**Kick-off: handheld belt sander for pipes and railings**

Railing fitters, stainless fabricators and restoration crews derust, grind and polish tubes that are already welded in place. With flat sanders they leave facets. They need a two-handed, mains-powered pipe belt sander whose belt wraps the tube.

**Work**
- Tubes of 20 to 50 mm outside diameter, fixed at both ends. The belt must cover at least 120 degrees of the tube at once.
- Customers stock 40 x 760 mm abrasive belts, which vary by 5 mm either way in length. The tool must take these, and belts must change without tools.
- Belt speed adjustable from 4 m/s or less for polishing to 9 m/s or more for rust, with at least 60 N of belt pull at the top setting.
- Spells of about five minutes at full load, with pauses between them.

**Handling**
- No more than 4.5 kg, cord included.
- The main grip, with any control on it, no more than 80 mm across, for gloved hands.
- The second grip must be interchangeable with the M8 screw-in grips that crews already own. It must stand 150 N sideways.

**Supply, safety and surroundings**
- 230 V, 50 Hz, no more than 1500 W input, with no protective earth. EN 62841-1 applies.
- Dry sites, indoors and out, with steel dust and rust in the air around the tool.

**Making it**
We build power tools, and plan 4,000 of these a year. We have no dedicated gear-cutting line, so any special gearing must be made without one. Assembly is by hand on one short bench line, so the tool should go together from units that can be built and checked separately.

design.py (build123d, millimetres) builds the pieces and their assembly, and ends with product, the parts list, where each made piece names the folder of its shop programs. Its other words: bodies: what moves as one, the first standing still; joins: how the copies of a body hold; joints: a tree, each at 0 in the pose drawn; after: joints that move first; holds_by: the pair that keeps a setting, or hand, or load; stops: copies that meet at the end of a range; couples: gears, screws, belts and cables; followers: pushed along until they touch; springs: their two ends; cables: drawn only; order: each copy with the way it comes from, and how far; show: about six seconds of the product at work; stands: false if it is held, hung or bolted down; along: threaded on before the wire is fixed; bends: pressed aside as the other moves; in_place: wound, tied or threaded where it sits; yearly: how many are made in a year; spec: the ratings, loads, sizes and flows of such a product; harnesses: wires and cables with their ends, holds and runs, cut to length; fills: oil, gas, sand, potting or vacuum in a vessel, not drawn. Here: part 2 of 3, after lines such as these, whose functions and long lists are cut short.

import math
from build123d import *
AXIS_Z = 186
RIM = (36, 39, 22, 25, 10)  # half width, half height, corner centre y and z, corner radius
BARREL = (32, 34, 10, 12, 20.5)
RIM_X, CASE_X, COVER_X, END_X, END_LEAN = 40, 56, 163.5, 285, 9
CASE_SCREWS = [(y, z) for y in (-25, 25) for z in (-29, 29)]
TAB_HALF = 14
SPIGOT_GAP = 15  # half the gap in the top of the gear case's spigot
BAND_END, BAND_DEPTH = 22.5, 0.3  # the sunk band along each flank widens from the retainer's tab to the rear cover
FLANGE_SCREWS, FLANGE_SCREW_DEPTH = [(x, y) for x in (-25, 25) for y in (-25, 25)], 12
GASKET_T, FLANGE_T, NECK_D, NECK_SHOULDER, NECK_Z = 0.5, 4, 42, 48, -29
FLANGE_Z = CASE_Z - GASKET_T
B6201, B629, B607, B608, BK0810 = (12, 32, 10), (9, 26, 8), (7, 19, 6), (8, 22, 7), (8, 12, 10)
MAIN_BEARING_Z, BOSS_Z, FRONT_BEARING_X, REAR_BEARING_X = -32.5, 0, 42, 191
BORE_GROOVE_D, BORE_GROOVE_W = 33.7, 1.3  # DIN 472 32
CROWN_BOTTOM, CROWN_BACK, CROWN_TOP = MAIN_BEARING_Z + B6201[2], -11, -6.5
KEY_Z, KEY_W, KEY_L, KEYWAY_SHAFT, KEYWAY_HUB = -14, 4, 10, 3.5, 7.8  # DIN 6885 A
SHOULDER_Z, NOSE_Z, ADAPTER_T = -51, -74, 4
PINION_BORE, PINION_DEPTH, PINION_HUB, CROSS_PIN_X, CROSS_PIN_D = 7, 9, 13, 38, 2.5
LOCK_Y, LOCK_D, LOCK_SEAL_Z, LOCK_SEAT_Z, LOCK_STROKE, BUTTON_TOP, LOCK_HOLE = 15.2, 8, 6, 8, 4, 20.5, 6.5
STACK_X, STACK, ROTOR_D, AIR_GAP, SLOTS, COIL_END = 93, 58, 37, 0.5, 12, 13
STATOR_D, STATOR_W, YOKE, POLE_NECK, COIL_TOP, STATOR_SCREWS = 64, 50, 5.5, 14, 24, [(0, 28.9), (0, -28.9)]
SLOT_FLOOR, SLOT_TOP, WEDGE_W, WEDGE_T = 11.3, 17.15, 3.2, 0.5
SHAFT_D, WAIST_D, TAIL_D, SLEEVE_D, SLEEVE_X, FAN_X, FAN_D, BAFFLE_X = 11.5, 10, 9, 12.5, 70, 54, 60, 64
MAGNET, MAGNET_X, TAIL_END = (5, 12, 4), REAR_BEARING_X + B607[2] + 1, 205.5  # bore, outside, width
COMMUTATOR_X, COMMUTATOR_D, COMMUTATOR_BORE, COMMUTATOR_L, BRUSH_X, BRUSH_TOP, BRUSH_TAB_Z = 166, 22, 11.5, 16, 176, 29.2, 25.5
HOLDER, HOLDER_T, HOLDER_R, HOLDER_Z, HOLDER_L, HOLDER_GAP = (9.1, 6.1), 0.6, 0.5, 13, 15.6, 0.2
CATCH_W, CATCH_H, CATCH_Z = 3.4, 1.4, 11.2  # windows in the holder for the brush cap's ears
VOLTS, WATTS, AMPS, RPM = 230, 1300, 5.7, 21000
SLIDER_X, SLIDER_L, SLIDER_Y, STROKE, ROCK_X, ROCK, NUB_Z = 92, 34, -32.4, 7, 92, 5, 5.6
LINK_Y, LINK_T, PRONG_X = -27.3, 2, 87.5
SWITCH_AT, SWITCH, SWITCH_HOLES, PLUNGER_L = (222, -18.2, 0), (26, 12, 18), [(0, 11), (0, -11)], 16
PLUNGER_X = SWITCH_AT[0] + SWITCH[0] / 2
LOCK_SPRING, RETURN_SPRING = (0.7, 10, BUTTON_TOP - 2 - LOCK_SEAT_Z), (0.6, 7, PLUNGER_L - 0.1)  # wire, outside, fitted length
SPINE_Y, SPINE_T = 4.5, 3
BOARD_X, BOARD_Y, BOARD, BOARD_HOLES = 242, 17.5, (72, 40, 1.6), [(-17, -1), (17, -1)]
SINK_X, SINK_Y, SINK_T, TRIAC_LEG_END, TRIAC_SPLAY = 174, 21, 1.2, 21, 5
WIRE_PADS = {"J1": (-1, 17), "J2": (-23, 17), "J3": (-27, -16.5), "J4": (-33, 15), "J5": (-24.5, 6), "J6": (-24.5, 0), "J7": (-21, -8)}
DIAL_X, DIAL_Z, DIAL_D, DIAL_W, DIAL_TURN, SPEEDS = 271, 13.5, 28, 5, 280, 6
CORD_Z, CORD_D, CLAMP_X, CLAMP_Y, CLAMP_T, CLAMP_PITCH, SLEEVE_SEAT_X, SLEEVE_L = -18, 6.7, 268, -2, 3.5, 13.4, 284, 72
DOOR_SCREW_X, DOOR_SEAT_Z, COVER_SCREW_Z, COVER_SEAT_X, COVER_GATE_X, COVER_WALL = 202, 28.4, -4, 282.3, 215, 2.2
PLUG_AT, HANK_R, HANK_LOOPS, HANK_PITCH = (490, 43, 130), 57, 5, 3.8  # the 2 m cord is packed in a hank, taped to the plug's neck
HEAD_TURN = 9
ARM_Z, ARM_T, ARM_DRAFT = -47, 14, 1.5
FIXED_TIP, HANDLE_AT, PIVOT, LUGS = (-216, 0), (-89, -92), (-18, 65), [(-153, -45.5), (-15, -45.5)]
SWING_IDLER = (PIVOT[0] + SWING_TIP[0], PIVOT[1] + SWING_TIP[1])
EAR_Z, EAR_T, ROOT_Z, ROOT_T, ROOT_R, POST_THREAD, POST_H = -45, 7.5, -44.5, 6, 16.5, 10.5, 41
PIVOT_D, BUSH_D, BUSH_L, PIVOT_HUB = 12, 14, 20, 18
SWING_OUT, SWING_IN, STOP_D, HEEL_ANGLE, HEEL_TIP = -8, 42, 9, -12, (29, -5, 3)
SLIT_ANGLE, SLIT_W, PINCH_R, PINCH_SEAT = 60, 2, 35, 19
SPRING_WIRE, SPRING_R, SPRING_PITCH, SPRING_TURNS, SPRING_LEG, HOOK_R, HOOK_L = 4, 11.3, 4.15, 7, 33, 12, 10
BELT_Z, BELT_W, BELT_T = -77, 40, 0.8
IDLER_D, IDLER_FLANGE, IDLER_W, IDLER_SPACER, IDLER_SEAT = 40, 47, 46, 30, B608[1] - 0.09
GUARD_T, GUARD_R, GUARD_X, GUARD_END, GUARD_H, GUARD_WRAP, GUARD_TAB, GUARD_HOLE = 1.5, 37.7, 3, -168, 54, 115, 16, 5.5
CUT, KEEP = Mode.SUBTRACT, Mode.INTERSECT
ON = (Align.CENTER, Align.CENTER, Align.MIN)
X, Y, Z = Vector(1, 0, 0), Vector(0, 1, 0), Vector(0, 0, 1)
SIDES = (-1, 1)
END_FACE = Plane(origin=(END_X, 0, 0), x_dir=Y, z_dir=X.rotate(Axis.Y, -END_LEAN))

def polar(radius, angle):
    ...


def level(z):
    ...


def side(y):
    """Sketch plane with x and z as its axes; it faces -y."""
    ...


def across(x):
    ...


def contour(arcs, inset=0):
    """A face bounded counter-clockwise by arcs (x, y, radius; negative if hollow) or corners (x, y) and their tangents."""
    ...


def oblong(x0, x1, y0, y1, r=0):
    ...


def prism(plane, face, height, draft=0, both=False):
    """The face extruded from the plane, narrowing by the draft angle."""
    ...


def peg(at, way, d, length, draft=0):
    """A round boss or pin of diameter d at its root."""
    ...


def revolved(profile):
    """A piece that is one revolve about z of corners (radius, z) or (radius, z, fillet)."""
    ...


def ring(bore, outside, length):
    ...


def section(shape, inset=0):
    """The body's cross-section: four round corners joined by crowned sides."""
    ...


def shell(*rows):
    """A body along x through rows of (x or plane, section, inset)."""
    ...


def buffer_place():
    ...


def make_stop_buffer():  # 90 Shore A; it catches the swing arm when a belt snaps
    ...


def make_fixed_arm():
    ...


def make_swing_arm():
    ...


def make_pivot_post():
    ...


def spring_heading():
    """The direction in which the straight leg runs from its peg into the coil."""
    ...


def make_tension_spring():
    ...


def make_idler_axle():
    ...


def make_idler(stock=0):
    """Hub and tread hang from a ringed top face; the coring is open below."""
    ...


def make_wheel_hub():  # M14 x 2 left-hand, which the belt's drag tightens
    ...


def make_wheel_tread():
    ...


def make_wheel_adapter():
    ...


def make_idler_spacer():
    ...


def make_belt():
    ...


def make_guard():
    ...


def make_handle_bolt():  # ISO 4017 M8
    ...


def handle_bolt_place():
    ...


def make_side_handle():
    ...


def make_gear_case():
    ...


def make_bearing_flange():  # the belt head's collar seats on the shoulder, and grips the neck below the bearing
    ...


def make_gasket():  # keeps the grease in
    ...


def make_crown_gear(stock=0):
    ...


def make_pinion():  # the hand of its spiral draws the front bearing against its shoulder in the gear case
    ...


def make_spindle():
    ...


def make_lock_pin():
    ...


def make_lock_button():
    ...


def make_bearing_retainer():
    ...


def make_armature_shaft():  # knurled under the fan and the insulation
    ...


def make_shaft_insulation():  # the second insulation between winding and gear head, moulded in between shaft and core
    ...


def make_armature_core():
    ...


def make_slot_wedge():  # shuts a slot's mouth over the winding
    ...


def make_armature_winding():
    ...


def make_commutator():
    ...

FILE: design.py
def make_bearing_cup():
    bore, width = B607[1] / 2 - 0.05, B607[2]
    return revolved([(bore, 0), (bore - 0.5, 0), (bore - 0.3, -1), (11, -1), (11, width + 1.5, 0.8), (7, width + 1.5), (7, width), (bore, width)])


def stator_slots():
    """The room for the field coils, on both sides of each pole's neck and behind its tapering horns."""
    with BuildSketch() as slots:
        Circle(STATOR_D / 2 - YOKE)
        Rectangle(STATOR_D, STATOR_W - 2 * YOKE, mode=KEEP)
        Rectangle(STATOR_D, POLE_NECK, mode=CUT)
        with GridLocations(9, 0, 2, 1):
            Circle(18, mode=CUT)
    return slots.sketch


def make_stator_core():
    with BuildPart() as core:
        with BuildSketch():
            add(section(BARREL, 3.3), rotation=90)
            Circle(STATOR_D / 2, mode=KEEP)
            Rectangle(STATOR_D, STATOR_W, mode=KEEP)
            Circle(ROTOR_D / 2 + AIR_GAP, mode=CUT)
            add(stator_slots(), mode=CUT)
            Rectangle(21, STATOR_W - 2 * YOKE, mode=CUT)  # gaps between the horns
            with Locations(*[(-1.1 * z, y) for y, z in STATOR_SCREWS]):
                SlotOverall(9, 3.2, mode=CUT)
        extrude(amount=STACK)
    return core.part


def make_field_coil():  # its ends are pressed to shape, 2 clear of the stator screws' heads
    inner, outer, flank = ROTOR_D / 2 + 1, STATOR_D / 2 - YOKE, STATOR_W / 2 - YOKE
    with BuildPart() as coil:
        for near, far in ((0, -COIL_END), (STACK, STACK + COIL_END)):
            add(revolved([(inner, near), (outer, near), (outer, far, 1), (inner, far, 1)]))
        extrude(stator_slots(), STACK, dir=Z)
        add(prism(level(-20), oblong(7.5, COIL_TOP, -flank, flank), 100), mode=KEEP)
    return coil.part


def make_fan():
    r = FAN_D / 2
    with BuildPart() as fan:
        add(revolved([(SHAFT_D / 2 - 0.045, 0), (r, 0), (r, 2), (8.6, 2, 1), (8.4, 9), (SHAFT_D / 2 + 0.1, 9), (SHAFT_D / 2 - 0.045, 6)]))
        with PolarLocations(0, 17):
            add(prism(level(2), oblong(18, r - 0.2, -0.8, 0.8), 7, 1))
    return fan.part


def make_baffle():  # the gear case's spigot bears on its four legs and keeps it off the fan
    with BuildSketch() as legs:
        add([oblong(s * (SPIGOT_GAP + 0.5), s * (SPIGOT_GAP + 4.5), -40, 40) for s in SIDES])
        add(section(RIM, 3.2), mode=KEEP)
        add(section(RIM, 5), mode=CUT)
    with BuildPart() as baffle:
        with BuildSketch(across(BAFFLE_X)):
            add(section(RIM, 3.1))
            add([contour([(y, z, 4.6), (1.3 * y, 1.3 * z, 9.4)]) for y, z in CASE_SCREWS], mode=CUT)
        extrude(amount=1.5, dir=X)
        add(peg((BAFFLE_X + 1.5, 0, 0), X, 48, 12, 12))
        add(peg((BAFFLE_X, 0, 0), X, 45.5, 14, 12), mode=CUT)
        add([prism(across(BAFFLE_X), leg, CASE_X + 2.5 - BAFFLE_X, 1) for leg in legs.faces()])
    return baffle.part


def make_brush_holder():  # for a 6 x 9 carbon
    with BuildPart() as holder:
        with BuildSketch():
            RectangleRounded(HOLDER[0] + 2 * HOLDER_T, HOLDER[1] + 2 * HOLDER_T, HOLDER_R + HOLDER_T)
            RectangleRounded(*HOLDER, HOLDER_R, mode=CUT)
            Rectangle(HOLDER_GAP, 10, align=(Align.CENTER, Align.MIN), mode=CUT)
        extrude(amount=HOLDER_L)
        with Locations((0, 0, CATCH_Z - CATCH_H)):
            Box(CATCH_W, 10, CATCH_H, align=ON, mode=CUT)
    return holder.part


def make_brush_carbon():  # a pigtail inside the spring joins it to the cap
    with BuildPart() as carbon:
        add(prism(level(10), oblong(-4.5, 4.5, -3, 3, 0.6), 12.6))
        add(peg((-5, 0, 0), X, COMMUTATOR_D, 10), mode=CUT)
    return carbon.part


def make_brush_cap():
    with BuildPart() as cap:
        add(prism(level(BRUSH_TOP), oblong(-5.25, 5.25, -3.75, 3.75, 1), -0.6))
        top, low = BRUSH_TOP, BRUSH_TAB_Z - 0.25
        tab = contour([(5, top), (5, top - 0.6), (5.8, top - 0.6), (5.8, low), (13.5, low), (13.5, low + 0.5), (6.4, low + 0.5), (6.4, top)])
        add(prism(side(0), tab, 1.4, both=True))  # 2.8 x 0.5 plug-on tab
        flank, catch = HOLDER[1] / 2 + HOLDER_T + 0.02, HOLDER_Z + CATCH_Z - 0.05
        ear = [(flank, top), (flank, catch), (flank - 0.35, catch), (flank, catch - 1.2), (flank + 0.25, catch - 1.2), (flank + 0.25, top)]
        add([prism(across(0), contour([(s * y, z) for y, z in ear][::s]), CATCH_W / 2 - 0.2, both=True) for s in SIDES])  # ears that snap into the holder
    return cap.part


# Body

def barrel(inset=0):
    return shell((CASE_X, RIM, inset), (73, RIM, 0.4 + inset), (84, BARREL, inset), (COVER_X, BARREL, 0.4 + inset))


def air_windows():
    window = prism(across(COVER_X + 1), contour([(16, 9, 2), (23.8, 9, 2), (20.5, 19.5, 2), (11.5, 23, 2), (11.5, 15, 2)]), 3.5, 3)
    return [w.rotate(Axis.X, angle) for w in (window, window.mirror(Plane.XZ)) for angle in (0, 180)]


def link_slot():
    return prism(across(COVER_X - 3), oblong(LINK_Y - 0.15, LINK_Y + LINK_T + 0.25, -5.25, 5.25), 7.5)


def commutator_vents():
    return [prism(side(s * 16), oblong(SINK_X + 4.2, REAR_BEARING_X - 2.5, -6.5, 6.5, 1.5), s * 7.5, 2) for s in SIDES]


def housing_room():
    """The inside of the motor housing, with its air windows and the link's guide"""
    back = STACK_X + STACK
    with BuildPart() as room:
        add(shell((CASE_X, RIM, 2.5), (72, RIM, 2.9), (83, BARREL, 2.3), (COVER_X - 2.5, BARREL, 3.1)))
        add(shell((COVER_X - 2.5, BARREL, 4.6), (COVER_X + 1.5, BARREL, 4.7)))
        add([prism(across(84), contour([(y, z, 4.4), (1.3 * y, 1.3 * z, 9)]), -30, 0.6) for y, z in CASE_SCREWS], mode=CUT)
        add(prism(across(COVER_X), oblong(-40, -28.6, -14, 14), BAFFLE_X + 1.5 - COVER_X, 0.6), mode=CUT)  # wall behind the slider
        for s in SIDES:
            add(prism(across(84), oblong(-1.1, 1.1, s * 32, s * 40), BAFFLE_X + 1.5 - 84, 0.6), mode=CUT)  # baffle seats
            add(prism(across(COVER_X + 2), oblong(-33, LINK_Y - 0.15, s * 3.2, s * 4.8), 74 - COVER_X), mode=CUT)  # link rails
        for angle in (50, 130, 230, 310):  # ribs that centre the stator
            rib = contour([(STATOR_D / 2 + 1.5, 0, 1.5), (STATOR_D / 2 + 5, 0, 2.5)]).rotate(Axis.Z, angle)
            add(prism(across(COVER_X + 2), rib, 81 - COVER_X), mode=CUT)
        for y, z in STATOR_SCREWS:
            add(prism(across(COVER_X + 2), contour([(y, z, 3.5), (y, 1.3 * z, 5)]), back - COVER_X - 2, 0.5), mode=CUT)
            add([peg((back, y, z), X, 2.5, 13, 0.5), peg((STACK_X, y, z), -X, 6.4, 20, -0.5)])  # pilot hole, room for the head
        add(REARWARD * revolved([(0, COVER_X), (12.3, COVER_X), (12, REAR_BEARING_X - 2), (11, REAR_BEARING_X), (10.92, REAR_BEARING_X + 7.5),
                                 (9, REAR_BEARING_X + 7.5), (8.9, TAIL_END - 2.3), (0, TAIL_END - 2.3)]))
        add([*air_windows(), link_slot()])
    return room.part


def brush_sockets():
    """Seats for the brush holders and pilot holes for the door screws"""
    w, t = HOLDER[0] / 2 + HOLDER_T - 0.03, HOLDER[1] / 2 + HOLDER_T - 0.03
    with BuildPart() as sockets:
        add(prism(level(HOLDER_Z), oblong(BRUSH_X - w, BRUSH_X + w, -t, t, 1), 30))
        add(prism(level(10), oblong(BRUSH_X - 4.75, BRUSH_X + 4.75, -3.25, 3.25, 0.6), 5))
        add(peg((DOOR_SCREW_X, 0, DOOR_SEAT_Z - 9), Z, 2.4, 25))
        mirror(about=Plane.XY)
    return sockets.part


def housing_tail():
    """Brush bridge, rear bearing seat and the spine that carries switch, board and cord"""
    end = COVER_SEAT_X
    switch_y = SWITCH_AT[1] + SWITCH[1] / 2
    with BuildPart() as tail:
        add(across(0) * revolved([(0, COVER_X), (15, COVER_X), (14.6, REAR_BEARING_X - 1), (13.6, REAR_BEARING_X + 1), (13.5, TAIL_END + 1), (0, TAIL_END + 1)]))
        add(prism(side(SPINE_Y), oblong(150, TAIL_END, -40, 40), 30, 1, both=True), mode=KEEP)
        for s in SIDES:
            add(prism(side(0), oblong(COVER_X, DOOR_SCREW_X, s * 13, s * 22), 1.25, both=True))
            add([peg((BRUSH_X, 0, 0), Z * s, 16, 22.5), peg((DOOR_SCREW_X, 0, s * 16.5), Z * s, 7, DOOR_SEAT_Z - 16.5)])
        spine = contour([(TAIL_END - 2, 10.5), (TAIL_END - 2, -10.5), (255, -15.5, -5), (263, -24.5, 3), (278.6, -24.5, 2), (278.6, -8, 2), (276, 7.5, 2)])
        ears = contour([(SWITCH_AT[0] + x, z, 4) for x, z in SWITCH_HOLES])
        add([prism(side(SPINE_Y), face, SPINE_T / 2, 1, both=True) for face in (spine, ears)])
        add(peg((end, SPINE_Y, COVER_SCREW_Z), -X, 7, 12))
        add(peg((end, SPINE_Y, COVER_SCREW_Z), -X, 2.4, 9.5), mode=CUT)
        add(prism(side(SPINE_Y), oblong(CLAMP_X - 1.5, CLAMP_X + 1.5, CORD_Z - 4.5, CORD_Z + 4.5), SPINE_T / 2 + 0.8, 5))  # ridge that bites the cord
        add(peg((SINK_X, 12, 0), Y, 7, SINK_Y - 12, 1))
        add(peg((SINK_X, SINK_Y, 0), -Y, 2.5, 7.5, 0.5), mode=CUT)
        posts = [((SWITCH_AT[0] + x, z), switch_y) for x, z in SWITCH_HOLES] + [((BOARD_X + x, z), BOARD_Y) for x, z in BOARD_HOLES]
        for (x, z), top in posts + [((CLAMP_X, CORD_Z + s * CLAMP_PITCH / 2), CLAMP_Y) for s in SIDES]:
            way, height = Y * math.copysign(1, top - SPINE_Y), abs(top - SPINE_Y)
            add(peg((x, SPINE_Y, z), way, 6.5, height, 0.7))
            add(peg((x, top, z), -way, 2.5, min(height + SPINE_T, 12), 0.5), mode=CUT)
    return tail.part


def make_motor_housing():
    y, z, r = BARREL[2:]
    front, back = SLIDER_X - SLIDER_L / 2, SLIDER_X + SLIDER_L / 2
    with BuildPart() as housing:
        add(shell((COVER_X - 1, BARREL, 3), (COVER_X + 5, BARREL, 3.1)))  # spigot for the rear cover
        add(prism(side(0), oblong(150, COVER_X + 4.3, -40, 40), 35, 1, both=True), mode=KEEP)
        band = contour([(CASE_X - 1, TAB_HALF), (CASE_X - 1, -TAB_HALF), (COVER_X + 1, -BAND_END), (COVER_X + 1, BAND_END)])
        add([barrel() - (prism(side(40), band, 80) - barrel(BAND_DEPTH)), housing_tail()])
        plateau = prism(side(-29), contour([(60, 17), (60, -17), (back + 1, -10, 5), (back + 1, 10, 5)]), 7, 25)
        add(plateau & prism(level(0), contour([(60, -28), (60, -35), (78, -35.4), (116, -33), (116, -28)]), 20, both=True))
        label = prism(side(-25), contour([(118, 9, 3), (118, -9, 3), (151, -12, 3), (151, 12, 3)]), 10)
        add(label - barrel(2 * BAND_DEPTH), mode=CUT)
        add([housing_room(), brush_sockets(), *commutator_vents()], mode=CUT)
        add([peg((CASE_X, *at), X, 3.4, 18, 0.5) for at in CASE_SCREWS], mode=CUT)
        add(prism(side(SLIDER_Y - 4), oblong(front - STROKE - 0.35, back + 0.13, -10.4, 10.4, 2), -4, 1), mode=CUT)
        add(prism(side(SLIDER_Y), oblong(PRONG_X - 4.8 - STROKE, PRONG_X + 5.2, -2.75, 2.75), -4), mode=CUT)  # slot for the slider's prongs
        add(prism(side(SLIDER_Y), oblong(front - STROKE + 1.3, front - STROKE + 4.2, -4.5, 4.5), -1.5), mode=CUT)  # ledge that the slider hooks on
        add([peg((front - STROKE / 2, SLIDER_Y, s * NUB_Z), -Y, 2, 0.8, 20) for s in SIDES])
        dimples = [(x, Vector(y, z) + polar(r + 2.2 - (x - 84) / 200, 20 + 9 * row)) for row in range(5) for x in range(88 + row % 2 * 4, 161, 8)
                   if row < 3 or abs(x - 126) > 8 * (row - 2)]
        with Locations(*[(x, s * p.X, p.Y) for x, p in dimples for s in SIDES if band.distance_to((x, p.Y)) > 2.6]):
            Sphere(2.55, rotation=(0, -90, 0), mode=CUT)
    return housing.part


def cover_cone(front, back, end, bevel):
    """A taper between two insets, cut off by a leaning end face whose edge is bevelled."""
    with BuildPart() as cone:
        add(shell((COVER_X, BARREL, front), (END_X + 7, BARREL, back)))
        split(bisect_by=end, keep=Keep.BOTTOM)
        face = cone.faces().sort_by(Axis.X)[-1]
        chamfer(face.edges(), *bevel, reference=face)
    return cone.part


def cover_skin(inset=0):
    return cover_cone(0.8 + inset, 2.1 + inset, END_FACE, (4, 7))


def cover_room():
    return cover_cone(2.9, 4.3, END_FACE.offset(-COVER_WALL), (3, 5.4))


def door_plan(inset=0):
    return contour([(COVER_X - 8, 15.5, 4), (COVER_X - 8, -15.5, 4), (205, -11, 4), (205, 11, 4)], inset)


def cover_vents():
    """Seven rows of three slots that fan out toward the rear."""
    faces = []
    for row in range(-3, 4):
        for x0, x1 in ((221, 236.5), (239, 255), (257.5, 268 - row * 0.6)):
            z0, z1 = [row * (5.7 + (x - 221) / 80) for x in (x0, x1)]
            faces.append(contour([(x0, z0 - 1.6), (x1, z1 - 1.6), (x1, z1 + 1.6), (x0, z0 + 1.6)]))
    return [prism(side(40), face, 80) for face in faces]


def dial_window():
    return prism(across(END_X + 1), oblong(-DIAL_W / 2 - 0.8, DIAL_W / 2 + 0.8, 2, 29.3, 1), -14, 1)


def sleeve_hole():
    return peg((SLEEVE_SEAT_X, 0, CORD_Z), X, 14.5, 6, 1)


def make_rear_cover():
    with BuildPart() as cover:
        add(cover_skin())
        add(cover_skin(-0.4) & prism(level(-40), contour([(COVER_X, 27.5), (COVER_X, -27.5), (216, 0, 22)]), 80))
        panel = prism(side(40), contour([(195, 13, 3), (198, -13, 3), (270, -19, 3), (270, 19, 3)]), 80)
        ribs = [prism(side(40), oblong(206, 221, s * 8.1, s * 8.9), 80) for s in SIDES]
        add(panel - cover_skin(0.35) - ribs, mode=CUT)
        add([cover_room(), prism(level(-40), door_plan(), 80), dial_window()], mode=CUT)
        add(cover_vents(), mode=CUT)
        add(peg((END_X - 0.5, SPINE_Y, COVER_SCREW_Z), -X, 8, END_X - 0.5 - COVER_SEAT_X, 2))  # screw seat
        add([peg((END_X, SPINE_Y, COVER_SCREW_Z), way, d, 3) for way, d in ((X, 6.5), (-X, 3.4))], mode=CUT)
        add(peg((SLEEVE_SEAT_X, 0, CORD_Z), X, 17.5, 6, -3) & cover_skin())  # seat for the cord sleeve
        add(sleeve_hole(), mode=CUT)
        add(peg((COVER_GATE_X, 0, -32.3), -Z, 6, 1, 15))  # gate pad
    return cover.part


def make_brush_door():
    with BuildPart() as door:
        add(cover_skin(-0.4) & prism(level(20), door_plan(0.15), 20))
        add(cover_room(), mode=CUT)
        add([prism(level(25), oblong(x - 2, x + 2, -12, 12, 1), 10) - cover_skin(0.1) for x in (171, 181, 191)], mode=CUT)
        add([prism(level(31.5), oblong(x - 0.8, x + 0.8, -3.5, 3.5), BRUSH_TOP - 31.5, 1) for x in (BRUSH_X - 2.5, BRUSH_X + 2.5)])  # bear on the brush cap
        add(peg((DOOR_SCREW_X, 0, 31.5), -Z, 9.5, 31.5 - DOOR_SEAT_Z, 2))
        add([peg((DOOR_SCREW_X, 0, 34), -Z, 6.6, 32 - DOOR_SEAT_Z, 2), peg((DOOR_SCREW_X, 0, 34), -Z, 3.4, 8)], mode=CUT)
    return door.part


def make_slider():
    """A ribbed thumb pad that rocks on a ridge of its underside; -y is outward."""
    end = SLIDER_L / 2
    ribs = [p for x in (14, 11, 8, 5, 2) for p in ((x + 1, -4.2), (x, -4.7), (x - 1, -4.2))]
    ribs += [(-1, -4.4), (-2.5, -6.4), (-3.5, -6.4), (-5, -5)] + [p for x in (-8, -11, -14) for p in ((x + 1, -5), (x, -5.5), (x - 1, -5))]
    with BuildPart() as slider:
        add(prism(level(0), contour([(-end, -1.6), (ROCK_X - SLIDER_X, 0), (end, 0), (end, -3), *ribs, (-end, -4.2)][::-1]), 10, 0.6, both=True))
        add(prism(side(1), oblong(-end - 0.01, end + 0.01, -10.01, 10.01, 3), 10), mode=KEEP)
        add(prism(level(0), contour([(2.5 - end, 0), (2 - end, -2), (4 - end, -2), (4 - end, 0)]), 4, 0.6, both=True))  # hook
        relief = contour([(-end - 1, 1), (-end - 1, -2.7), (5.5 - end, -2.2), (8 - end, 1)])
        add([prism(level(s * 11), relief, s * (NUB_Z - 12.3), 0.6) for s in SIDES], mode=CUT)  # clears the nubs
        barb = LINK_Y + LINK_T - SLIDER_Y + 0.1
        for s, root, tip in ((-1, 0.5, 4.4), (1, 2.6, 5.05)):  # a stiff prong that pulls the link and a springy one that snaps into it
            prong = [(root, -1.6), (3.9, -1.6), (3.9, barb), (tip, barb), (3.6, barb + 1.3), (root + 0.2, barb + 1.3)]
            add(prism(level(0), contour([(PRONG_X - SLIDER_X + s * x, y) for x, y in prong][::s]), 2.5, 0.6, both=True))
    return slider.part


def make_switch_link():
    hook, inner = PLUNGER_X + PLUNGER_L, LINK_Y + LINK_T
    with BuildPart() as link:
        with BuildSketch(side(inner)):
            add([oblong(PRONG_X - 7.5, 190, -5, 5, 1), oblong(COVER_X + 3.9 + STROKE, hook + 3.5, -7, 7)])
            add(oblong(PRONG_X - 3.95, PRONG_X + 4.6, -2.65, 2.65), mode=CUT)
        extrude(amount=LINK_T, dir=-Y)
        add(prism(side(inner), oblong(hook - 0.1, hook + 3, -6, 6, 0.8), -11, 0.6))
    return link.part


def make_switch_body():
    with BuildPart() as switch:
        Box(*SWITCH)
        fillet(switch.edges().filter_by(Axis.Y), 1)
        add(prism(side(0), contour([(*at, 3) for at in SWITCH_HOLES]), SWITCH[1] / 2, both=True))
        add([peg((x, -10, z), Y, 3.2, 20) for x, z in SWITCH_HOLES] + [peg((SWITCH[0] / 2, 0, 0), -X, 5.1, 4 + STROKE + 0.5)], mode=CUT)
    return switch.part


def make_switch_plunger():
    return revolved([(0, -4), (2.5, -4), (2.5, PLUNGER_L - 0.05, 1), (0, PLUNGER_L - 0.05)])


def make_speed_board():  # phase control with speed feedback, soft start and current limit
    with BuildPart() as board:
        with BuildSketch():
            RectangleRounded(*BOARD[:2], 2)
            with Locations(*BOARD_HOLES):
                Circle(1.6, mode=CUT)
            with Locations(*WIRE_PADS.values()):
                Circle(0.8, mode=CUT)
            with Locations(*[(DIAL_X - BOARD_X + s * 4.4, DIAL_Z) for s in SIDES]):
                Circle(1.05, mode=CUT)  # the potentiometer's lugs
        extrude(amount=BOARD[2])
    return board.part


def make_heat_sink():  # stands in the air that the fan draws
    with BuildPart() as sink:
        add(prism(level(SINK_T), oblong(-5, 25, -12.5, 12.5), -8))
        add([prism(level(0), oblong(-5, 25, SINK_T - 12.5, 12.5 - SINK_T), -8), peg((0, 0, 0), Z, 3.4, 2)], mode=CUT)
        add([prism(level(-1), oblong(x - 0.8, x + 0.8, -13, 13), -8) for x in (1, 7, 13, 19)], mode=CUT)
    return sink.part


def make_triac():  # TO-220, legs cut and splayed
    with BuildPart() as triac:
        add([prism(level(0), oblong(-2.8, 12.8, -5, 5), 1.3), prism(level(0), oblong(3.6, 12.8, -5, 5), 4.5)])
        add(peg((0, 0, 0), Z, 3.7, 2), mode=CUT)
        for k in (-1, 0, 1):
            leg = [(12.8, 2.54 * k), (15, 2.54 * k), (17.5, TRIAC_SPLAY * k), (TRIAC_LEG_END, TRIAC_SPLAY * k)]
            add(prism(level(2.5), contour([(x, y - 0.5) for x, y in leg] + [(x, y + 0.5) for x, y in leg[::-1]]), 0.5))
    return triac.part


def make_triac_sleeve():  # shrunk on the middle leg, which has the mains against the other two
    with BuildPart() as sleeve:
        with BuildSketch(across(12.8)), Locations((0, 2.75)):
            RectangleRounded(2, 1.5, 0.6)
            Rectangle(1, 0.5, mode=CUT)
        extrude(amount=TRIAC_LEG_END - 13.3)
    return sleeve.part


def make_potentiometer_body():
    with BuildPart() as body:
        Box(9.8, 10, 6.8, align=ON)
        add(peg((0, 0, 2), Z, 6.1, 5), mode=CUT)
    return body.part


def make_potentiometer_shaft():
    with BuildPart() as shaft:
        add(peg((0, 0, 2), Z, 6, 18))
        add(prism(level(BOARD_Y - DIAL_W / 2), oblong(-4, 4, 1.5, 4), 8), mode=CUT)
    return shaft.part


def make_thumbwheel():
    r, end = DIAL_D / 2, DIAL_W / 2
    with BuildPart() as wheel:
        add(revolved([(0, -end), (r - 0.1, -end), (r, 0), (r - 0.1, end), (r - 2.2, end), (r - 2.4, -0.5), (5.2, -0.5), (5, end), (0, end)]))
        with PolarLocations(r + 0.3, 36, start_angle=5):
            add(revolved([(0, -end), (0.9, -end), (0.8, 0), (0.9, end), (0, end)]), mode=CUT)
        with Locations(level(end)), PolarLocations(r - 1.2, SPEEDS, angular_range=DIAL_TURN, endpoint=True):
            Box(3, 0.7, 0.8, mode=CUT)  # a tick for each speed
        with BuildSketch():
            Circle(2.955)
            add(oblong(-4, 4, 1.455, 4), mode=CUT)
        extrude(amount=end, both=True, mode=CUT)
    return wheel.part


def make_cord_clamp():
    with BuildPart() as clamp:
        add(prism(level(0), contour([(0, s * CLAMP_PITCH / 2, 3.5) for s in SIDES]), CLAMP_T, 1.5))
        add([peg((0, s * CLAMP_PITCH / 2, 0), Z, 3.4, CLAMP_T, 1) for s in SIDES] + [peg((-5, 0, -2), X, CORD_D - 0.5, 10)], mode=CUT)
    return clamp.part


def make_cord_sleeve():
    bore = CORD_D / 2
    return revolved([(bore + 0.7, -3.3), (8.5, -3.3), (8.5, 0), (7.1, 0), (7.1, 6), (5.7, SLEEVE_L, 1), (bore, SLEEVE_L)])


def make_mains_plug():  # CEE 7/17
    with BuildPart() as plug:
        add(revolved([(0, 0), (18.4, 0, 1), (18.4, 17.5), (19.25, 17.5), (19.25, 20), (12, 23, 3), (10, 38, 2), (5.5, 40), (4.5, 60), (0, 60)]))
        for s in SIDES:  # grooves for the socket's guide ribs, channels for its earth clips or pin
            add([prism(level(0), face, 17.5) for face in (oblong(s * 15.9, s * 20, -2.7, 2.7), oblong(-3.75, 3.75, s * 7, s * 20))], mode=CUT)
    return plug.part


def make_plug_pin():
    return revolved([(0, 0), (2.4, 0), (2.4, -19, 2), (0, -19)])


# Standard parts

def make_inner_ring(size):
    bore, outside, width = size
    return ring(bore, bore + 0.32 * (outside - bore), width)


def make_outer_ring(size):
    bore, outside, width = size
    inner, lip, r = (bore + 0.32 * (outside - bore)) / 2 + 0.03, (outside - 0.3 * (outside - bore)) / 2, outside / 2
    return revolved([(inner, 0.3), (lip, 0.3), (lip, 0), (r, 0, 0.3), (r, width, 0.3), (lip, width), (lip, width - 0.3), (inner, width - 0.3)])


def make_coil_spring(wire, outside, length):
    return ring(outside - 2 * wire, outside, length)


def make_needle_cup():
    return revolved([(0, 10), (6, 10, 0.4), (6, 0, 0.4), (4.3, 0), (4.3, 0.5), (5.5, 0.5), (5.5, 8.4), (0, 8.4)])


def make_cap_screw(d, length):  # ISO 4762
    head = {3: 5.5, 4: 7, 5: 8.5, 6: 10}[d] / 2
    with BuildPart() as screw:
        add(revolved([(0, -length), (0.4 * d, -length), (d / 2, 0.1 * d - length), (d / 2, 0), (head, 0), (head, d, 0.1 * d), (0, d)]))
        with BuildSketch(level(d)):
            RegularPolygon(max(d - 1, 2.5) / 2, 6, major_radius=False)
        extrude(amount=-0.55 * d, mode=CUT)
    return screw.part


def make_tapping_screw(d, length):
    with BuildPart() as screw:
        add(revolved([(0, -length), (0.1 * d, -length), (d / 2, 0.8 * d - length), (d / 2, 0), (0.95 * d, 0), (0.95 * d, 0.8 * d, 0.4 * d), (0, 0.8 * d)]))
        with Locations((0, 0, 0.8 * d)):
            Box(d, 0.22 * d, d, mode=CUT)
            Box(0.22 * d, d, d, mode=CUT)
    return screw.part


def make_clip(bore, outside, thickness, gap):
    with BuildPart() as clip:
        add(ring(bore, outside, thickness))
        add(prism(level(0), oblong(-gap / 2, gap / 2, -outside, 0), thickness), mode=CUT)
    return clip.part


def make_key():
    with BuildPart() as key:
        with BuildSketch(across(0)):
            SlotOverall(KEY_L, KEY_W, rotation=90)
        extrude(amount=KEY_W)
    return key.part


def make_pin(d, length):
    return revolved([(0, 0), (d / 2, 0, 0.3), (d / 2, length, 0.3), (0, length)])


def make_o_ring():
    with BuildPart() as seal:
        Torus(3.6, 0.5)
    return seal.part


# Places

UNIT = Pos(0, 0, AXIS_Z)
HEAD = UNIT * Rot(0, 0, HEAD_TURN)
FLIP, REARWARD, FORWARD, NEAR = Rot(180, 0, 0), Rot(0, 90, 0), Rot(0, -90, 0), Rot(90, 0, 0)  # where a piece's z points
ON_BOARD = UNIT * Pos(BOARD_X, BOARD_Y, 0) * NEAR
ON_SINK = UNIT * Pos(SINK_X, SINK_Y, 0) * NEAR * FLIP
ON_DIAL = UNIT * Pos(DIAL_X, BOARD_Y, DIAL_Z) * NEAR
IDLERS = [HEAD * Pos(*at, BELT_Z) for at in (FIXED_TIP, SWING_IDLER)]
IDLER_SEATS = [place * Pos(0, 0, z) for place in IDLERS for z in (IDLER_SPACER / 2, -IDLER_SPACER / 2 - B608[2])]
BRUSHES = [UNIT * turn * Pos(BRUSH_X, 0, 0) for turn in (Rot(), FLIP)]
SPRING_PLACE = HEAD * Pos(*PIVOT, ROOT_Z + ROOT_T + SPRING_WIRE / 2 + 0.05) * Rot(0, 0, spring_heading() - 90)
PINCH_PLACE = HEAD * Rot(0, 0, SLIT_ANGLE) * Pos(PINCH_R, -PINCH_SEAT, ARM_Z + ARM_T / 2) * NEAR
SLEEVE_PLACE = UNIT * Pos(SLEEVE_SEAT_X, 0, CORD_Z) * REARWARD
PLUG_PLACE = Pos(PLUG_AT) * NEAR


def on_motor(x):
    return UNIT * Pos(x, 0, 0) * REARWARD


def point(place, *at):
    return list((place * Pos(*at)).position)


if __name__ == "__main__":
    idler, axle, spacer = make_idler(), make_idler_axle(), make_idler_spacer()
    coil, holder, door = make_field_coil(), make_brush_holder(), make_brush_door()
    short_screw = make_tapping_screw(2.9, 9.5)
    assembly = Compound(children=[
        UNIT * make_gear_case(),  # Gear case-1
        UNIT * Pos(0, 0, FLANGE_Z) * make_gasket(),  # Gasket-1
        UNIT * make_bearing_flange(),  # Bearing flange-1
        *[UNIT * Pos(*at, FLANGE_Z - FLANGE_T - 0.5) * ring(4.3, 7, 0.5) for at in FLANGE_SCREWS],  # Flange washer
        *[UNIT * Pos(*at, FLANGE_Z - FLANGE_T - 0.5) * FLIP * make_cap_screw(4, 12) for at in FLANGE_SCREWS],  # Flange screw
        UNIT * Pos(0, 0, BOSS_Z + 0.2) * make_needle_cup(),  # Needle bearing cup-1
        UNIT * Pos(0, 0, BOSS_Z + 0.8) * ring(8.01, 10.96, 7.2),  # Needle bearing needles-1
        UNIT * Pos(0, 0, MAIN_BEARING_Z) * make_outer_ring(B6201),  # Spindle bearing outer-1
        UNIT * Pos(0, 0, MAIN_BEARING_Z) * make_inner_ring(B6201),  # Spindle bearing inner-1
        UNIT * Pos(0, 0, MAIN_BEARING_Z - 1.25) * make_clip(27.3, BORE_GROOVE_D, 1.2, 6.6),  # Bore circlip-1
        UNIT * make_spindle(),  # Spindle-1
        UNIT * Pos(KEYWAY_SHAFT, 0, KEY_Z) * make_key(),  # Key-1
        UNIT * make_crown_gear(),  # Crown gear-1
        UNIT * Pos(0, 0, CROWN_TOP + 0.05) * make_clip(11.5, 15.1, 1, 3.3),  # Gear circlip-1
        UNIT * Pos(0, LOCK_Y, 0) * make_lock_pin(),  # Lock pin-1
        UNIT * Pos(0, LOCK_Y, LOCK_SEAL_Z) * make_o_ring(),  # Lock O-ring-1
        UNIT * Pos(0, LOCK_Y, BOSS_Z - 0.7) * Rot(0, 0, 180) * make_clip(5, 11, 0.7, 4.1),  # Lock clip-1
        UNIT * Pos(0, LOCK_Y, LOCK_SEAT_Z) * make_coil_spring(*LOCK_SPRING),  # Lock spring-1
        UNIT * Pos(0, LOCK_Y, 0) * make_lock_button(),  # Lock button-1
        UNIT * FORWARD * make_pinion(),  # Pinion-1
        UNIT * Pos(CROSS_PIN_X, 6, 0) * NEAR * make_pin(CROSS_PIN_D, 12),  # Cross pin-1
        on_motor(0) * make_armature_shaft(),  # Armature shaft-1
        on_motor(FRONT_BEARING_X) * make_outer_ring(B629),  # Front bearing outer-1
        on_motor(FRONT_BEARING_X) * make_inner_ring(B629),  # Front bearing inner-1
        UNIT * make_bearing_retainer(),  # Bearing retainer-1
        on_motor(FAN_X) * make_fan(),  # Fan-1
        UNIT * make_baffle(),  # Baffle-1
        on_motor(SLEEVE_X) * make_shaft_insulation(),  # Shaft insulation-1
        on_motor(STACK_X) * make_armature_core(),  # Armature core-1
        on_motor(STACK_X) * make_armature_winding(),  # Armature winding-1
        *[on_motor(STACK_X) * place * make_slot_wedge() for place in PolarLocations(SLOT_TOP + WEDGE_T / 2, SLOTS)],  # Slot wedge
        on_motor(COMMUTATOR_X) * make_commutator(),  # Commutator-1
        on_motor(REAR_BEARING_X) * make_outer_ring(B607),  # Rear bearing outer-1
        on_motor(REAR_BEARING_X) * make_inner_ring(B607),  # Rear bearing inner-1
        on_motor(REAR_BEARING_X) * make_bearing_cup(),  # Bearing cup-1
        on_motor(MAGNET_X) * ring(*MAGNET),  # Tacho magnet-1
        on_motor(STACK_X) * make_stator_core(),  # Stator core-1
        *[on_motor(STACK_X) * Rot(0, 0, a) * coil for a in (0, 180)],  # Field coil
        *[UNIT * Pos(STACK_X, *at) * FORWARD * make_tapping_screw(2.9, 70) for at in STATOR_SCREWS],  # Stator screw
        UNIT * make_motor_housing(),  # Motor housing-1
        *[UNIT * Pos(RIM_X, *at) * FORWARD * make_tapping_screw(3.9, 32) for at in CASE_SCREWS],  # Case screw
        *[place * Pos(0, 0, HOLDER_Z) * holder for place in BRUSHES],  # Brush holder
        *[place * make_brush_carbon() for place in BRUSHES],  # Brush carbon
        *[place * Pos(0, 0, 22.6) * ring(4.4, 5.4, 6) for place in BRUSHES],  # Brush spring
        *[place * make_brush_cap() for place in BRUSHES],  # Brush cap
        UNIT * Pos(SLIDER_X, SLIDER_Y, 0) * make_slider(),  # Slider-1
        UNIT * make_switch_link(),  # Switch link-1
        UNIT * Pos(SWITCH_AT) * make_switch_body(),  # Switch body-1
        UNIT * Pos(PLUNGER_X, SWITCH_AT[1], 0) * REARWARD * make_switch_plunger(),  # Switch plunger-1
        UNIT * Pos(PLUNGER_X, SWITCH_AT[1], 0) * REARWARD * make_coil_spring(*RETURN_SPRING),  # Return spring-1
        *[UNIT * Pos(SWITCH_AT) * Pos(x, -SWITCH[1] / 2, z) * NEAR * make_tapping_screw(2.9, 19) for x, z in SWITCH_HOLES],  # Switch screw
        ON_BOARD * Pos(0, 0, -BOARD[2]) * make_speed_board(),  # Speed board-1
        *[ON_BOARD * Pos(*at, -BOARD[2]) * FLIP * short_screw for at in BOARD_HOLES],  # Board screw
        ON_SINK * make_heat_sink(),  # Heat sink-1
        ON_SINK * Pos(0, 0, SINK_T) * make_triac(),  # Triac-1
        ON_SINK * Pos(0, 0, SINK_T) * make_triac_sleeve(),  # Triac sleeve-1
        ON_SINK * Pos(0, 0, SINK_T + 1.3) * short_screw,  # Triac screw-1
        ON_DIAL * make_potentiometer_body(),  # Potentiometer body-1
        ON_DIAL * make_potentiometer_shaft(),  # Potentiometer shaft-1
        ON_DIAL * Pos(0, 0, BOARD_Y) * make_thumbwheel(),  # Thumbwheel-1
        UNIT * Pos(CLAMP_X, CLAMP_Y, CORD_Z) * NEAR * make_cord_clamp(),  # Cord clamp-1
        *[UNIT * Pos(CLAMP_X, CLAMP_Y - CLAMP_T, CORD_Z + s * CLAMP_PITCH / 2) * NEAR * short_screw for s in SIDES],  # Clamp screw
        SLEEVE_PLACE * make_cord_sleeve(),  # Cord sleeve-1
        PLUG_PLACE * make_mains_plug(),  # Mains plug-1
        *[PLUG_PLACE * Pos(s * 9.5, 0, 0) * make_plug_pin() for s in SIDES],  # Plug pin
        UNIT * make_rear_cover(),  # Rear cover-1
        UNIT * Pos(END_X, SPINE_Y, COVER_SCREW_Z) * REARWARD * short_screw,  # Cover screw-1
        *[UNIT * turn * door for turn in (Rot(), FLIP)],  # Brush door
        *[UNIT * turn * Pos(DOOR_SCREW_X, 0, DOOR_SEAT_Z + 2) * short_screw for turn in (Rot(), FLIP)],  # Door screw
        HEAD * make_fixed_arm(),  # Fixed arm-1
        PINCH_PLACE * ring(6.4, 10, 1),  # Pinch washer-1
        PINCH_PLACE * Pos(0, 0, 1) * make_cap_screw(6, 30),  # Pinch screw-1
        HEAD * buffer_place() * make_stop_buffer(),  # Stop buffer-1
        HEAD * Pos(*PIVOT, EAR_Z) * ring(PIVOT_D, 18, ROOT_Z - EAR_Z),  # Pivot washer-1
        HEAD * Pos(PIVOT) * make_swing_arm(),  # Swing arm-1
        HEAD * Pos(*PIVOT, ROOT_Z) * ring(PIVOT_D, BUSH_D, BUSH_L),  # Pivot bush-1
        SPRING_PLACE * make_tension_spring(),  # Tension spring-1
        HEAD * Pos(*PIVOT, EAR_Z) * make_pivot_post(),  # Pivot post-1
        *[place * Pos(0, 0, ARM_Z - BELT_Z) * axle for place in IDLERS],  # Idler axle
        *[place * idler for place in IDLERS],  # Idler
        *[place * make_outer_ring(B608) for place in IDLER_SEATS],  # Idler bearing outer
        *[place * make_inner_ring(B608) for place in IDLER_SEATS],  # Idler bearing inner
        *[place * Pos(0, 0, -IDLER_SPACER / 2) * spacer for place in IDLERS],  # Idler spacer
        *[place * Pos(0, 0, -0.85) * make_clip(7.6, 10.6, 0.8, 2.2) for place in IDLER_SEATS[1::2]],  # Axle circlip
        UNIT * Pos(0, 0, SHOULDER_Z - ADAPTER_T) * make_wheel_adapter(),  # Wheel adapter-1
        UNIT * Pos(0, 0, BELT_Z) * make_wheel_hub(),  # Wheel hub-1
        UNIT * Pos(0, 0, BELT_Z) * make_wheel_tread(),  # Wheel tread-1
        HEAD * Pos(0, 0, BELT_Z) * make_belt(),  # Belt-1
        HEAD * Pos(0, 0, ARM_Z) * make_guard(),  # Guard-1
        *[HEAD * Pos(*at, ARM_Z - GUARD_T - 1) * ring(5.3, 9, 1) for at in LUGS],  # Guard washer
        *[HEAD * Pos(*at, ARM_Z - GUARD_T - 1) * FLIP * make_cap_screw(5, 12) for at in LUGS],  # Guard screw
        HEAD * Pos(*HANDLE_AT, ARM_Z) * make_side_handle(),  # Side handle-1
        HEAD * Pos(*HANDLE_AT, ARM_Z) * handle_bolt_place() * make_handle_bolt(),  # Handle bolt-1
    ])

# Product

def made(material, finish, *names):
    return {name: {"folder": name.lower().replace(" ", "_"), "material": material, "finish": finish} for name in names}


def bought(what, *names, **more):
    return {name: {"bought": what, **more} for name in names}


def sealed_bearing(code, name):
    return bought(f"sealed ball bearing {code}", f"{name} bearing outer", f"{name} bearing inner", material="bearing steel 100Cr6", finish="bright steel")


def copies(name, count):
    return [f"{name}-{k + 1}" for k in range(count)]


def put(way, travel, *names):
    return {"put": list(names), "from": list(way), "travel": travel}


def bearing(name, k=1):
    return f"{name} bearing outer-{k}", f"{name} bearing inner-{k}"


def idler_steps(k):
    return [{"group": f"idler {k}", "steps": [{"put": [f"Idler-{k}"]}, put(Z, 12, *bearing("Idler", 2 * k - 1)), put(-Z, 42, f"Idler spacer-{k}"),
                                             put(-Z, 12, *bearing("Idler", 2 * k))]},
            put(-Z, 16, f"Idler axle-{k}"), put(-Z, 55, f"@idler {k}"), put(-Z, 6, f"Axle circlip-{k}")]


def terminal(copy, by, at, out):
    return {"on": copy, "by": by, "at": point(UNIT, *at), "out": list(out)}


def pad(ref, out=-Y):
    return {"board": "Speed board-1", "ref": ref, "out": list(out)}


def lead(name, net, colour, start, length, way, end):
    """One silicone wire, led through the points of its way."""
    return {"name": name, "after": "Board screw-2", "ends": {"a": start, "b": end}, "runs": [["a", length, *[point(UNIT, *p) for p in way], "b"]],
            "wires": [[net, "a.1", "b.1", f"0.75 mm2 {colour} silicone", 0.07 if net == "GATE" else AMPS]]}


def hank(loops, rise=0):
    """A point of the cord, so many loops after it enters the hank's top."""
    return point(PLUG_PLACE * Pos(0, -HANK_R) * Rot(0, 0, -360 * loops), 0, HANK_R + rise, PLUG_AT[1] + HANK_PITCH * loops)


def hank_loop(k):
    return [hank(k + n / 8) for n in range(6, 0, -1)] + [f"tie{k}"]


def coil_end(k, s):
    return terminal(f"Field coil-{k}", "lead", (STACK_X + STACK + COIL_END, s * 15, -17.5 if k == 1 else 17.5), X)


def triac_leg(k):
    return terminal("Triac-1", "solder", (SINK_X + TRIAC_LEG_END, SINK_Y + SINK_T + 2.75, k * TRIAC_SPLAY), X)


def switch_pole(x, way):
    return terminal("Switch body-1", "screw", Vector(SWITCH_AT) + X * x + way * SWITCH[2] / 2, way)


def brush_end(k, s):
    return terminal(f"Brush cap-{k}", "flag 2.8", (BRUSH_X + 10, s * 1.4, s * BRUSH_TAB_Z), Y * s)


NYLON, BLACK, DARK = "PA6-GF30", "black plastic", "blackened steel"
product = {
    "name": "Handheld pipe belt sander",
    "yearly": 4000,
    "stands": False,
    "pieces": {
        **made("aluminium A380", "#cfcfd4 paint", "Fixed arm", "Swing arm", "Gear case", "Bearing flange"),
        **made("PA6-GF30 V0", "#ff7a12 plastic", "Motor housing"),
        **made("PA6-GF30 V0", BLACK, "Rear cover", "Brush door", "Switch link"),
        **made(NYLON, BLACK, "Idler", "Side handle", "Bearing retainer", "Fan", "Baffle", "Cord clamp"),
        **made("PA6", BLACK, "Slider", "Lock button", "Thumbwheel"),
        **made("BMC", "grey plastic", "Shaft insulation"),
        **made("vulcanised fibre", "red card", "Slot wedge"),
        **made("rubber PU", "black rubber", "Stop buffer"),
        **made("rubber NBR", "black rubber", "Wheel tread", "Bearing cup", "Cord sleeve"),
        **made("case-hardening steel 16MnCr5", "steel", "Pinion", "Spindle"),
        **made("sintered steel", "steel", "Crown gear"),
        **made("alloy steel 42CrMo4", "steel", "Armature shaft"),
        **made("alloy steel 42CrMo4", DARK, "Lock pin"),
        **made("free-cutting steel 11SMnPb30", DARK, "Pivot post", "Idler axle", "Wheel adapter"),
        **made("aluminium 6061-T6", "aluminium", "Wheel hub", "Idler spacer"),
        **made("structural steel S355", "black paint", "Guard"),
        **made("brass C260", "brass", "Brush holder"),
        **made("FR4", "green plastic", "Speed board"),
        **made("card", "brown card", "Gasket"),
        **made("spring steel", DARK, "Tension spring"),  # patented wire EN 10270-1 DH, stress-relieved after coiling
        **made("spring steel", "steel", "Lock spring", "Return spring"),
        **made("electrical steel M400-50A", "grey steel", "Stator core", "Armature core"),
        **made("copper winding", "copper", "Field coil", "Armature winding"),
        **bought("abrasive belt 40 x 760, aluminium oxide, 60 grit", "Belt", material="fabric", finish="#9a4549 paint", inside="#232326 paint", flexible=True, grams=25),
        **bought("commutator, 24 bars, 22 x 11.5 x 16", "Commutator", material="copper", finish="copper", grams=24),
        **bought("ferrite ring magnet 12 x 5 x 4, magnetised across its diameter", "Tacho magnet", material="ferrite", finish="black", grams=1.8),
        **bought("adhesive-lined heat-shrink sleeve 3/1, 600 V", "Triac sleeve", material="polyolefin", finish=BLACK, grams=0.1, flexible=True),
        **bought("motor carbon brush 6 x 9 x 12, with spring, pigtail and clip-on tabbed cap", "Brush carbon", material="carbon graphite", finish="black", grams=1.1),
        **bought("motor carbon brush 6 x 9 x 12, with spring, pigtail and clip-on tabbed cap", "Brush spring", material="spring steel", finish="steel", grams=0.3, flexible=True),
        **bought("motor carbon brush 6 x 9 x 12, with spring, pigtail and clip-on tabbed cap", "Brush cap", material="brass", finish="brass", grams=0.4),
        **bought("two-pole push switch for power tools, 10 A 250 V", "Switch body", material="pbt", finish=BLACK, grams=10),
        **bought("two-pole push switch for power tools, 10 A 250 V", "Switch plunger", material="pbt", finish="red plastic", grams=0.5),
        **bought("PCB potentiometer 9 mm, 50k linear, insulated D shaft 20", "Potentiometer body", "Potentiometer shaft", material="pbt", finish=BLACK, grams=1),
        **bought("triac BTA16-600BW, 16 A 600 V, snubberless, insulated TO-220", "Triac", material="epoxy", finish=BLACK, grams=2),
        **bought("TO-220 heat sink 30 x 25 x 8", "Heat sink", material="aluminium", finish="aluminium", grams=3.5),
        **bought("mains plug CEE 7/17, 10 A, moulded on its cord", "Mains plug", material="pvc", finish=BLACK, grams=40),
        **bought("mains plug CEE 7/17, 10 A, moulded on its cord", "Plug pin", material="brass", finish="nickel", grams=3),
        **sealed_bearing("6201-2RS C3", "Spindle"), **sealed_bearing("629-2RZ C3", "Front"), **sealed_bearing("607-2RZ", "Rear"), **sealed_bearing("608-2RS", "Idler"),
        **bought("drawn-cup needle bearing 8 x 12 x 10, closed end", "Needle bearing cup", "Needle bearing needles", material="bearing steel 100Cr6", finish="bright steel", grams=1.7),
        **bought("wrapped composite bush 12 x 14 x 20", "Pivot bush", material="bronze", finish="bronze", grams=6),
        **bought("shim ring 12 x 18 x 0.5, steel, DIN 988", "Pivot washer", material="steel", finish="bright steel", grams=0.5),
        **bought("circlip DIN 472 32", "Bore circlip", material="spring steel", finish=DARK, grams=2.3),
        **bought("circlip DIN 471 12", "Gear circlip", material="spring steel", finish=DARK, grams=0.5),
        **bought("circlip DIN 471 8", "Axle circlip", material="spring steel", finish=DARK, grams=0.2),
        **bought("key DIN 6885 A 4 x 4 x 10", "Key", material="steel C45", finish="bright steel", grams=1.2),
        **bought("DIN6799 5", "Lock clip"),
        **bought("ORING 6x1", "Lock O-ring"),
        **bought("coiled spring pin ISO 8748 2.5 x 12", "Cross pin", material="spring steel", finish=DARK, grams=0.4),
        **bought("ISO4017 M8x20", "Handle bolt"),
        **bought("ISO4762 M4x12", "Flange screw"),
        **bought("ISO4762 M5x12", "Guard screw", finish=DARK),
        **bought("serrated lock washer M4, 4.3 x 7 x 0.5", "Flange washer", material="spring steel", finish=DARK, grams=0.1),
        **bought("serrated lock washer M5, 5.3 x 9 x 1", "Guard washer", material="spring steel", finish=DARK, grams=0.3),
        **bought("serrated lock washer M6, 6.4 x 10 x 1", "Pinch washer", material="spring steel", finish=DARK, grams=0.4),
        **bought("ISO4762 M6x30", "Pinch screw"),
        **bought("TAPPING 2.9x9.5", "Board screw", "Clamp screw", "Cover screw", "Door screw", "Triac screw"),
        **bought("TAPPING 2.9x19", "Switch screw"),
        **bought("TAPPING 2.9x70", "Stator screw"),
        **bought("TAPPING 3.9x32", "Case screw"),
    },
    "bodies": {
        "frame": ["Gear case-1"],
        "armature": ["Armature shaft-1", "Shaft insulation-1", "Armature core-1", "Armature winding-1", "Commutator-1", "Fan-1", "Pinion-1", "Cross pin-1",
                     "Front bearing inner-1", "Rear bearing inner-1", "Tacho magnet-1", *copies("Slot wedge", SLOTS)],
        "spindle": ["Spindle-1", "Spindle bearing inner-1", "Key-1", "Crown gear-1", "Gear circlip-1", "Wheel adapter-1", "Wheel hub-1", "Wheel tread-1"],
        "swing arm": ["Swing arm-1", "Pivot bush-1", "Idler axle-2", "Idler bearing inner-3", "Idler bearing inner-4", "Idler spacer-2", "Axle circlip-2"],
        "fixed idler": ["Idler-1", "Idler bearing outer-1", "Idler bearing outer-2"],
        "swing idler": ["Idler-2", "Idler bearing outer-3", "Idler bearing outer-4"],
        "lock": ["Lock pin-1", "Lock button-1", "Lock clip-1", "Lock O-ring-1"],
        "link": ["Switch link-1"],
        "slider": ["Slider-1"],
        "plunger": ["Switch plunger-1"],
        "dial": ["Potentiometer shaft-1", "Thumbwheel-1"],
    },
    "joins": [
        *[[a + "-1", b + "-1", "press"] for a, b in (
            ("Needle bearing cup", "Gear case"), ("Spindle bearing outer", "Bearing flange"), ("Spindle bearing inner", "Spindle"), ("Lock button", "Lock pin"),
            ("Front bearing outer", "Gear case"), ("Front bearing inner", "Armature shaft"), ("Rear bearing inner", "Armature shaft"),
            ("Pinion", "Armature shaft"), ("Cross pin", "Pinion"), ("Cross pin", "Armature shaft"), ("Fan", "Armature shaft"),
            ("Rear bearing outer", "Bearing cup"), ("Bearing cup", "Motor housing"), ("Thumbwheel", "Potentiometer shaft"), ("Pivot bush", "Swing arm"))],
        *[[f"Idler bearing outer-{k + 1}", f"Idler-{k // 2 + 1}", "press"] for k in range(4)],
        *[[name, "Motor housing-1", "press"] for name in copies("Brush holder", 2)],
        *[[f"Brush cap-{k}", f"Brush holder-{k}", "snap"] for k in (1, 2)],
        *[[name, "Armature core-1", "glue"] for name in copies("Slot wedge", SLOTS)],
        ["Tacho magnet-1", "Armature shaft-1", "glue"], ["Stop buffer-1", "Fixed arm-1", "glue"], ["Triac sleeve-1", "Triac-1", "glue"],
        *[[name, "Stator core-1", "glue"] for name in copies("Field coil", 2)],  # coils are held by their varnish
        ["Commutator-1", "Shaft insulation-1", "glue"], ["Armature winding-1", "Armature core-1", "glue"], ["Armature winding-1", "Commutator-1", "weld"],
        ["Pivot post-1", "Fixed arm-1", "glue"], ["Idler axle-1", "Fixed arm-1", "glue"], ["Idler axle-2", "Swing arm-1", "glue"],  # threadlocker
        *[["Shaft insulation-1", name, "overmould"] for name in ("Armature shaft-1", "Armature core-1")],
        ["Wheel tread-1", "Wheel hub-1", "overmould"], ["Side handle-1", "Handle bolt-1", "overmould"],
        ["Slider-1", "Switch link-1", "snap"], ["Lock clip-1", "Lock pin-1", "snap"], ["Bore circlip-1", "Bearing flange-1", "snap"], ["Gear circlip-1", "Spindle-1", "snap"],
        *[[f"Axle circlip-{k}", f"Idler axle-{k}", "snap"] for k in (1, 2)],
        ["Fixed arm-1", "Bearing flange-1", "clamp"], ["Potentiometer body-1", "Speed board-1", "solder"],  # the head can be set about the neck while its screw is slack
    ],
    "joints": [
        {"name": "motor", "type": "hinge", "on": "frame", "moves": "armature", "at": point(UNIT, FRONT_BEARING_X, 0, 0), "axis": [1, 0, 0]},
        {"name": "spindle", "type": "hinge", "on": "frame", "moves": "spindle", "at": point(UNIT, 0, 0, MAIN_BEARING_Z), "axis": [0, 0, 1]},
        {"name": "swing", "type": "hinge", "on": "frame", "moves": "swing arm", "at": point(HEAD, *PIVOT, ROOT_Z), "axis": [0, 0, 1], "range": [SWING_OUT, SWING_IN]},
        {"name": "fixed idler", "type": "hinge", "on": "frame", "moves": "fixed idler", "at": point(HEAD, *FIXED_TIP, BELT_Z), "axis": [0, 0, 1]},
        {"name": "swing idler", "type": "hinge", "on": "swing arm", "moves": "swing idler", "at": point(HEAD, *SWING_IDLER, BELT_Z), "axis": [0, 0, 1]},
        {"name": "lock", "type": "slide", "on": "frame", "moves": "lock", "at": point(UNIT, 0, LOCK_Y, LOCK_SEAT_Z), "axis": [0, 0, -1], "range": [0, LOCK_STROKE]},
        {"name": "switch", "type": "slide", "on": "frame", "moves": "link", "at": point(UNIT, SLIDER_X, SLIDER_Y, 0), "axis": [-1, 0, 0], "range": [0, STROKE]},
        {"name": "latch", "type": "hinge", "on": "link", "moves": "slider", "at": point(UNIT, ROCK_X, SLIDER_Y, 0), "axis": [0, 0, -1], "range": [0, ROCK],
         "after": {"switch": STROKE}},  # no pin: the slider rocks on its ridge, and the return spring keeps its hook on the housing's ledge
        {"name": "plunger", "type": "slide", "on": "frame", "moves": "plunger", "at": point(UNIT, PLUNGER_X, SWITCH_AT[1], 0), "axis": [-1, 0, 0], "range": [0, STROKE]},
        {"name": "dial", "type": "hinge", "on": "frame", "moves": "dial", "at": point(UNIT, DIAL_X, 0, DIAL_Z), "axis": [0, 1, 0], "range": [0, DIAL_TURN],
         "holds_by": ["Potentiometer shaft-1", "Potentiometer body-1"]},
    ],
    "stops": [
        *[{"joint": "swing", "at": end, "between": ["Swing arm-1", stop]} for end, stop in ((SWING_OUT, "Stop buffer-1"), (SWING_IN, "Fixed arm-1"))],
        *[{"joint": "switch", "at": end, "between": ["Slider-1", "Motor housing-1"]} for end in (0, STROKE)],  # the front wall is met 0.35 later
        {"joint": "lock", "at": 0, "between": ["Lock clip-1", "Gear case-1"]}, {"joint": "lock", "at": LOCK_STROKE, "between": ["Lock button-1", "Gear case-1"]},
    ],
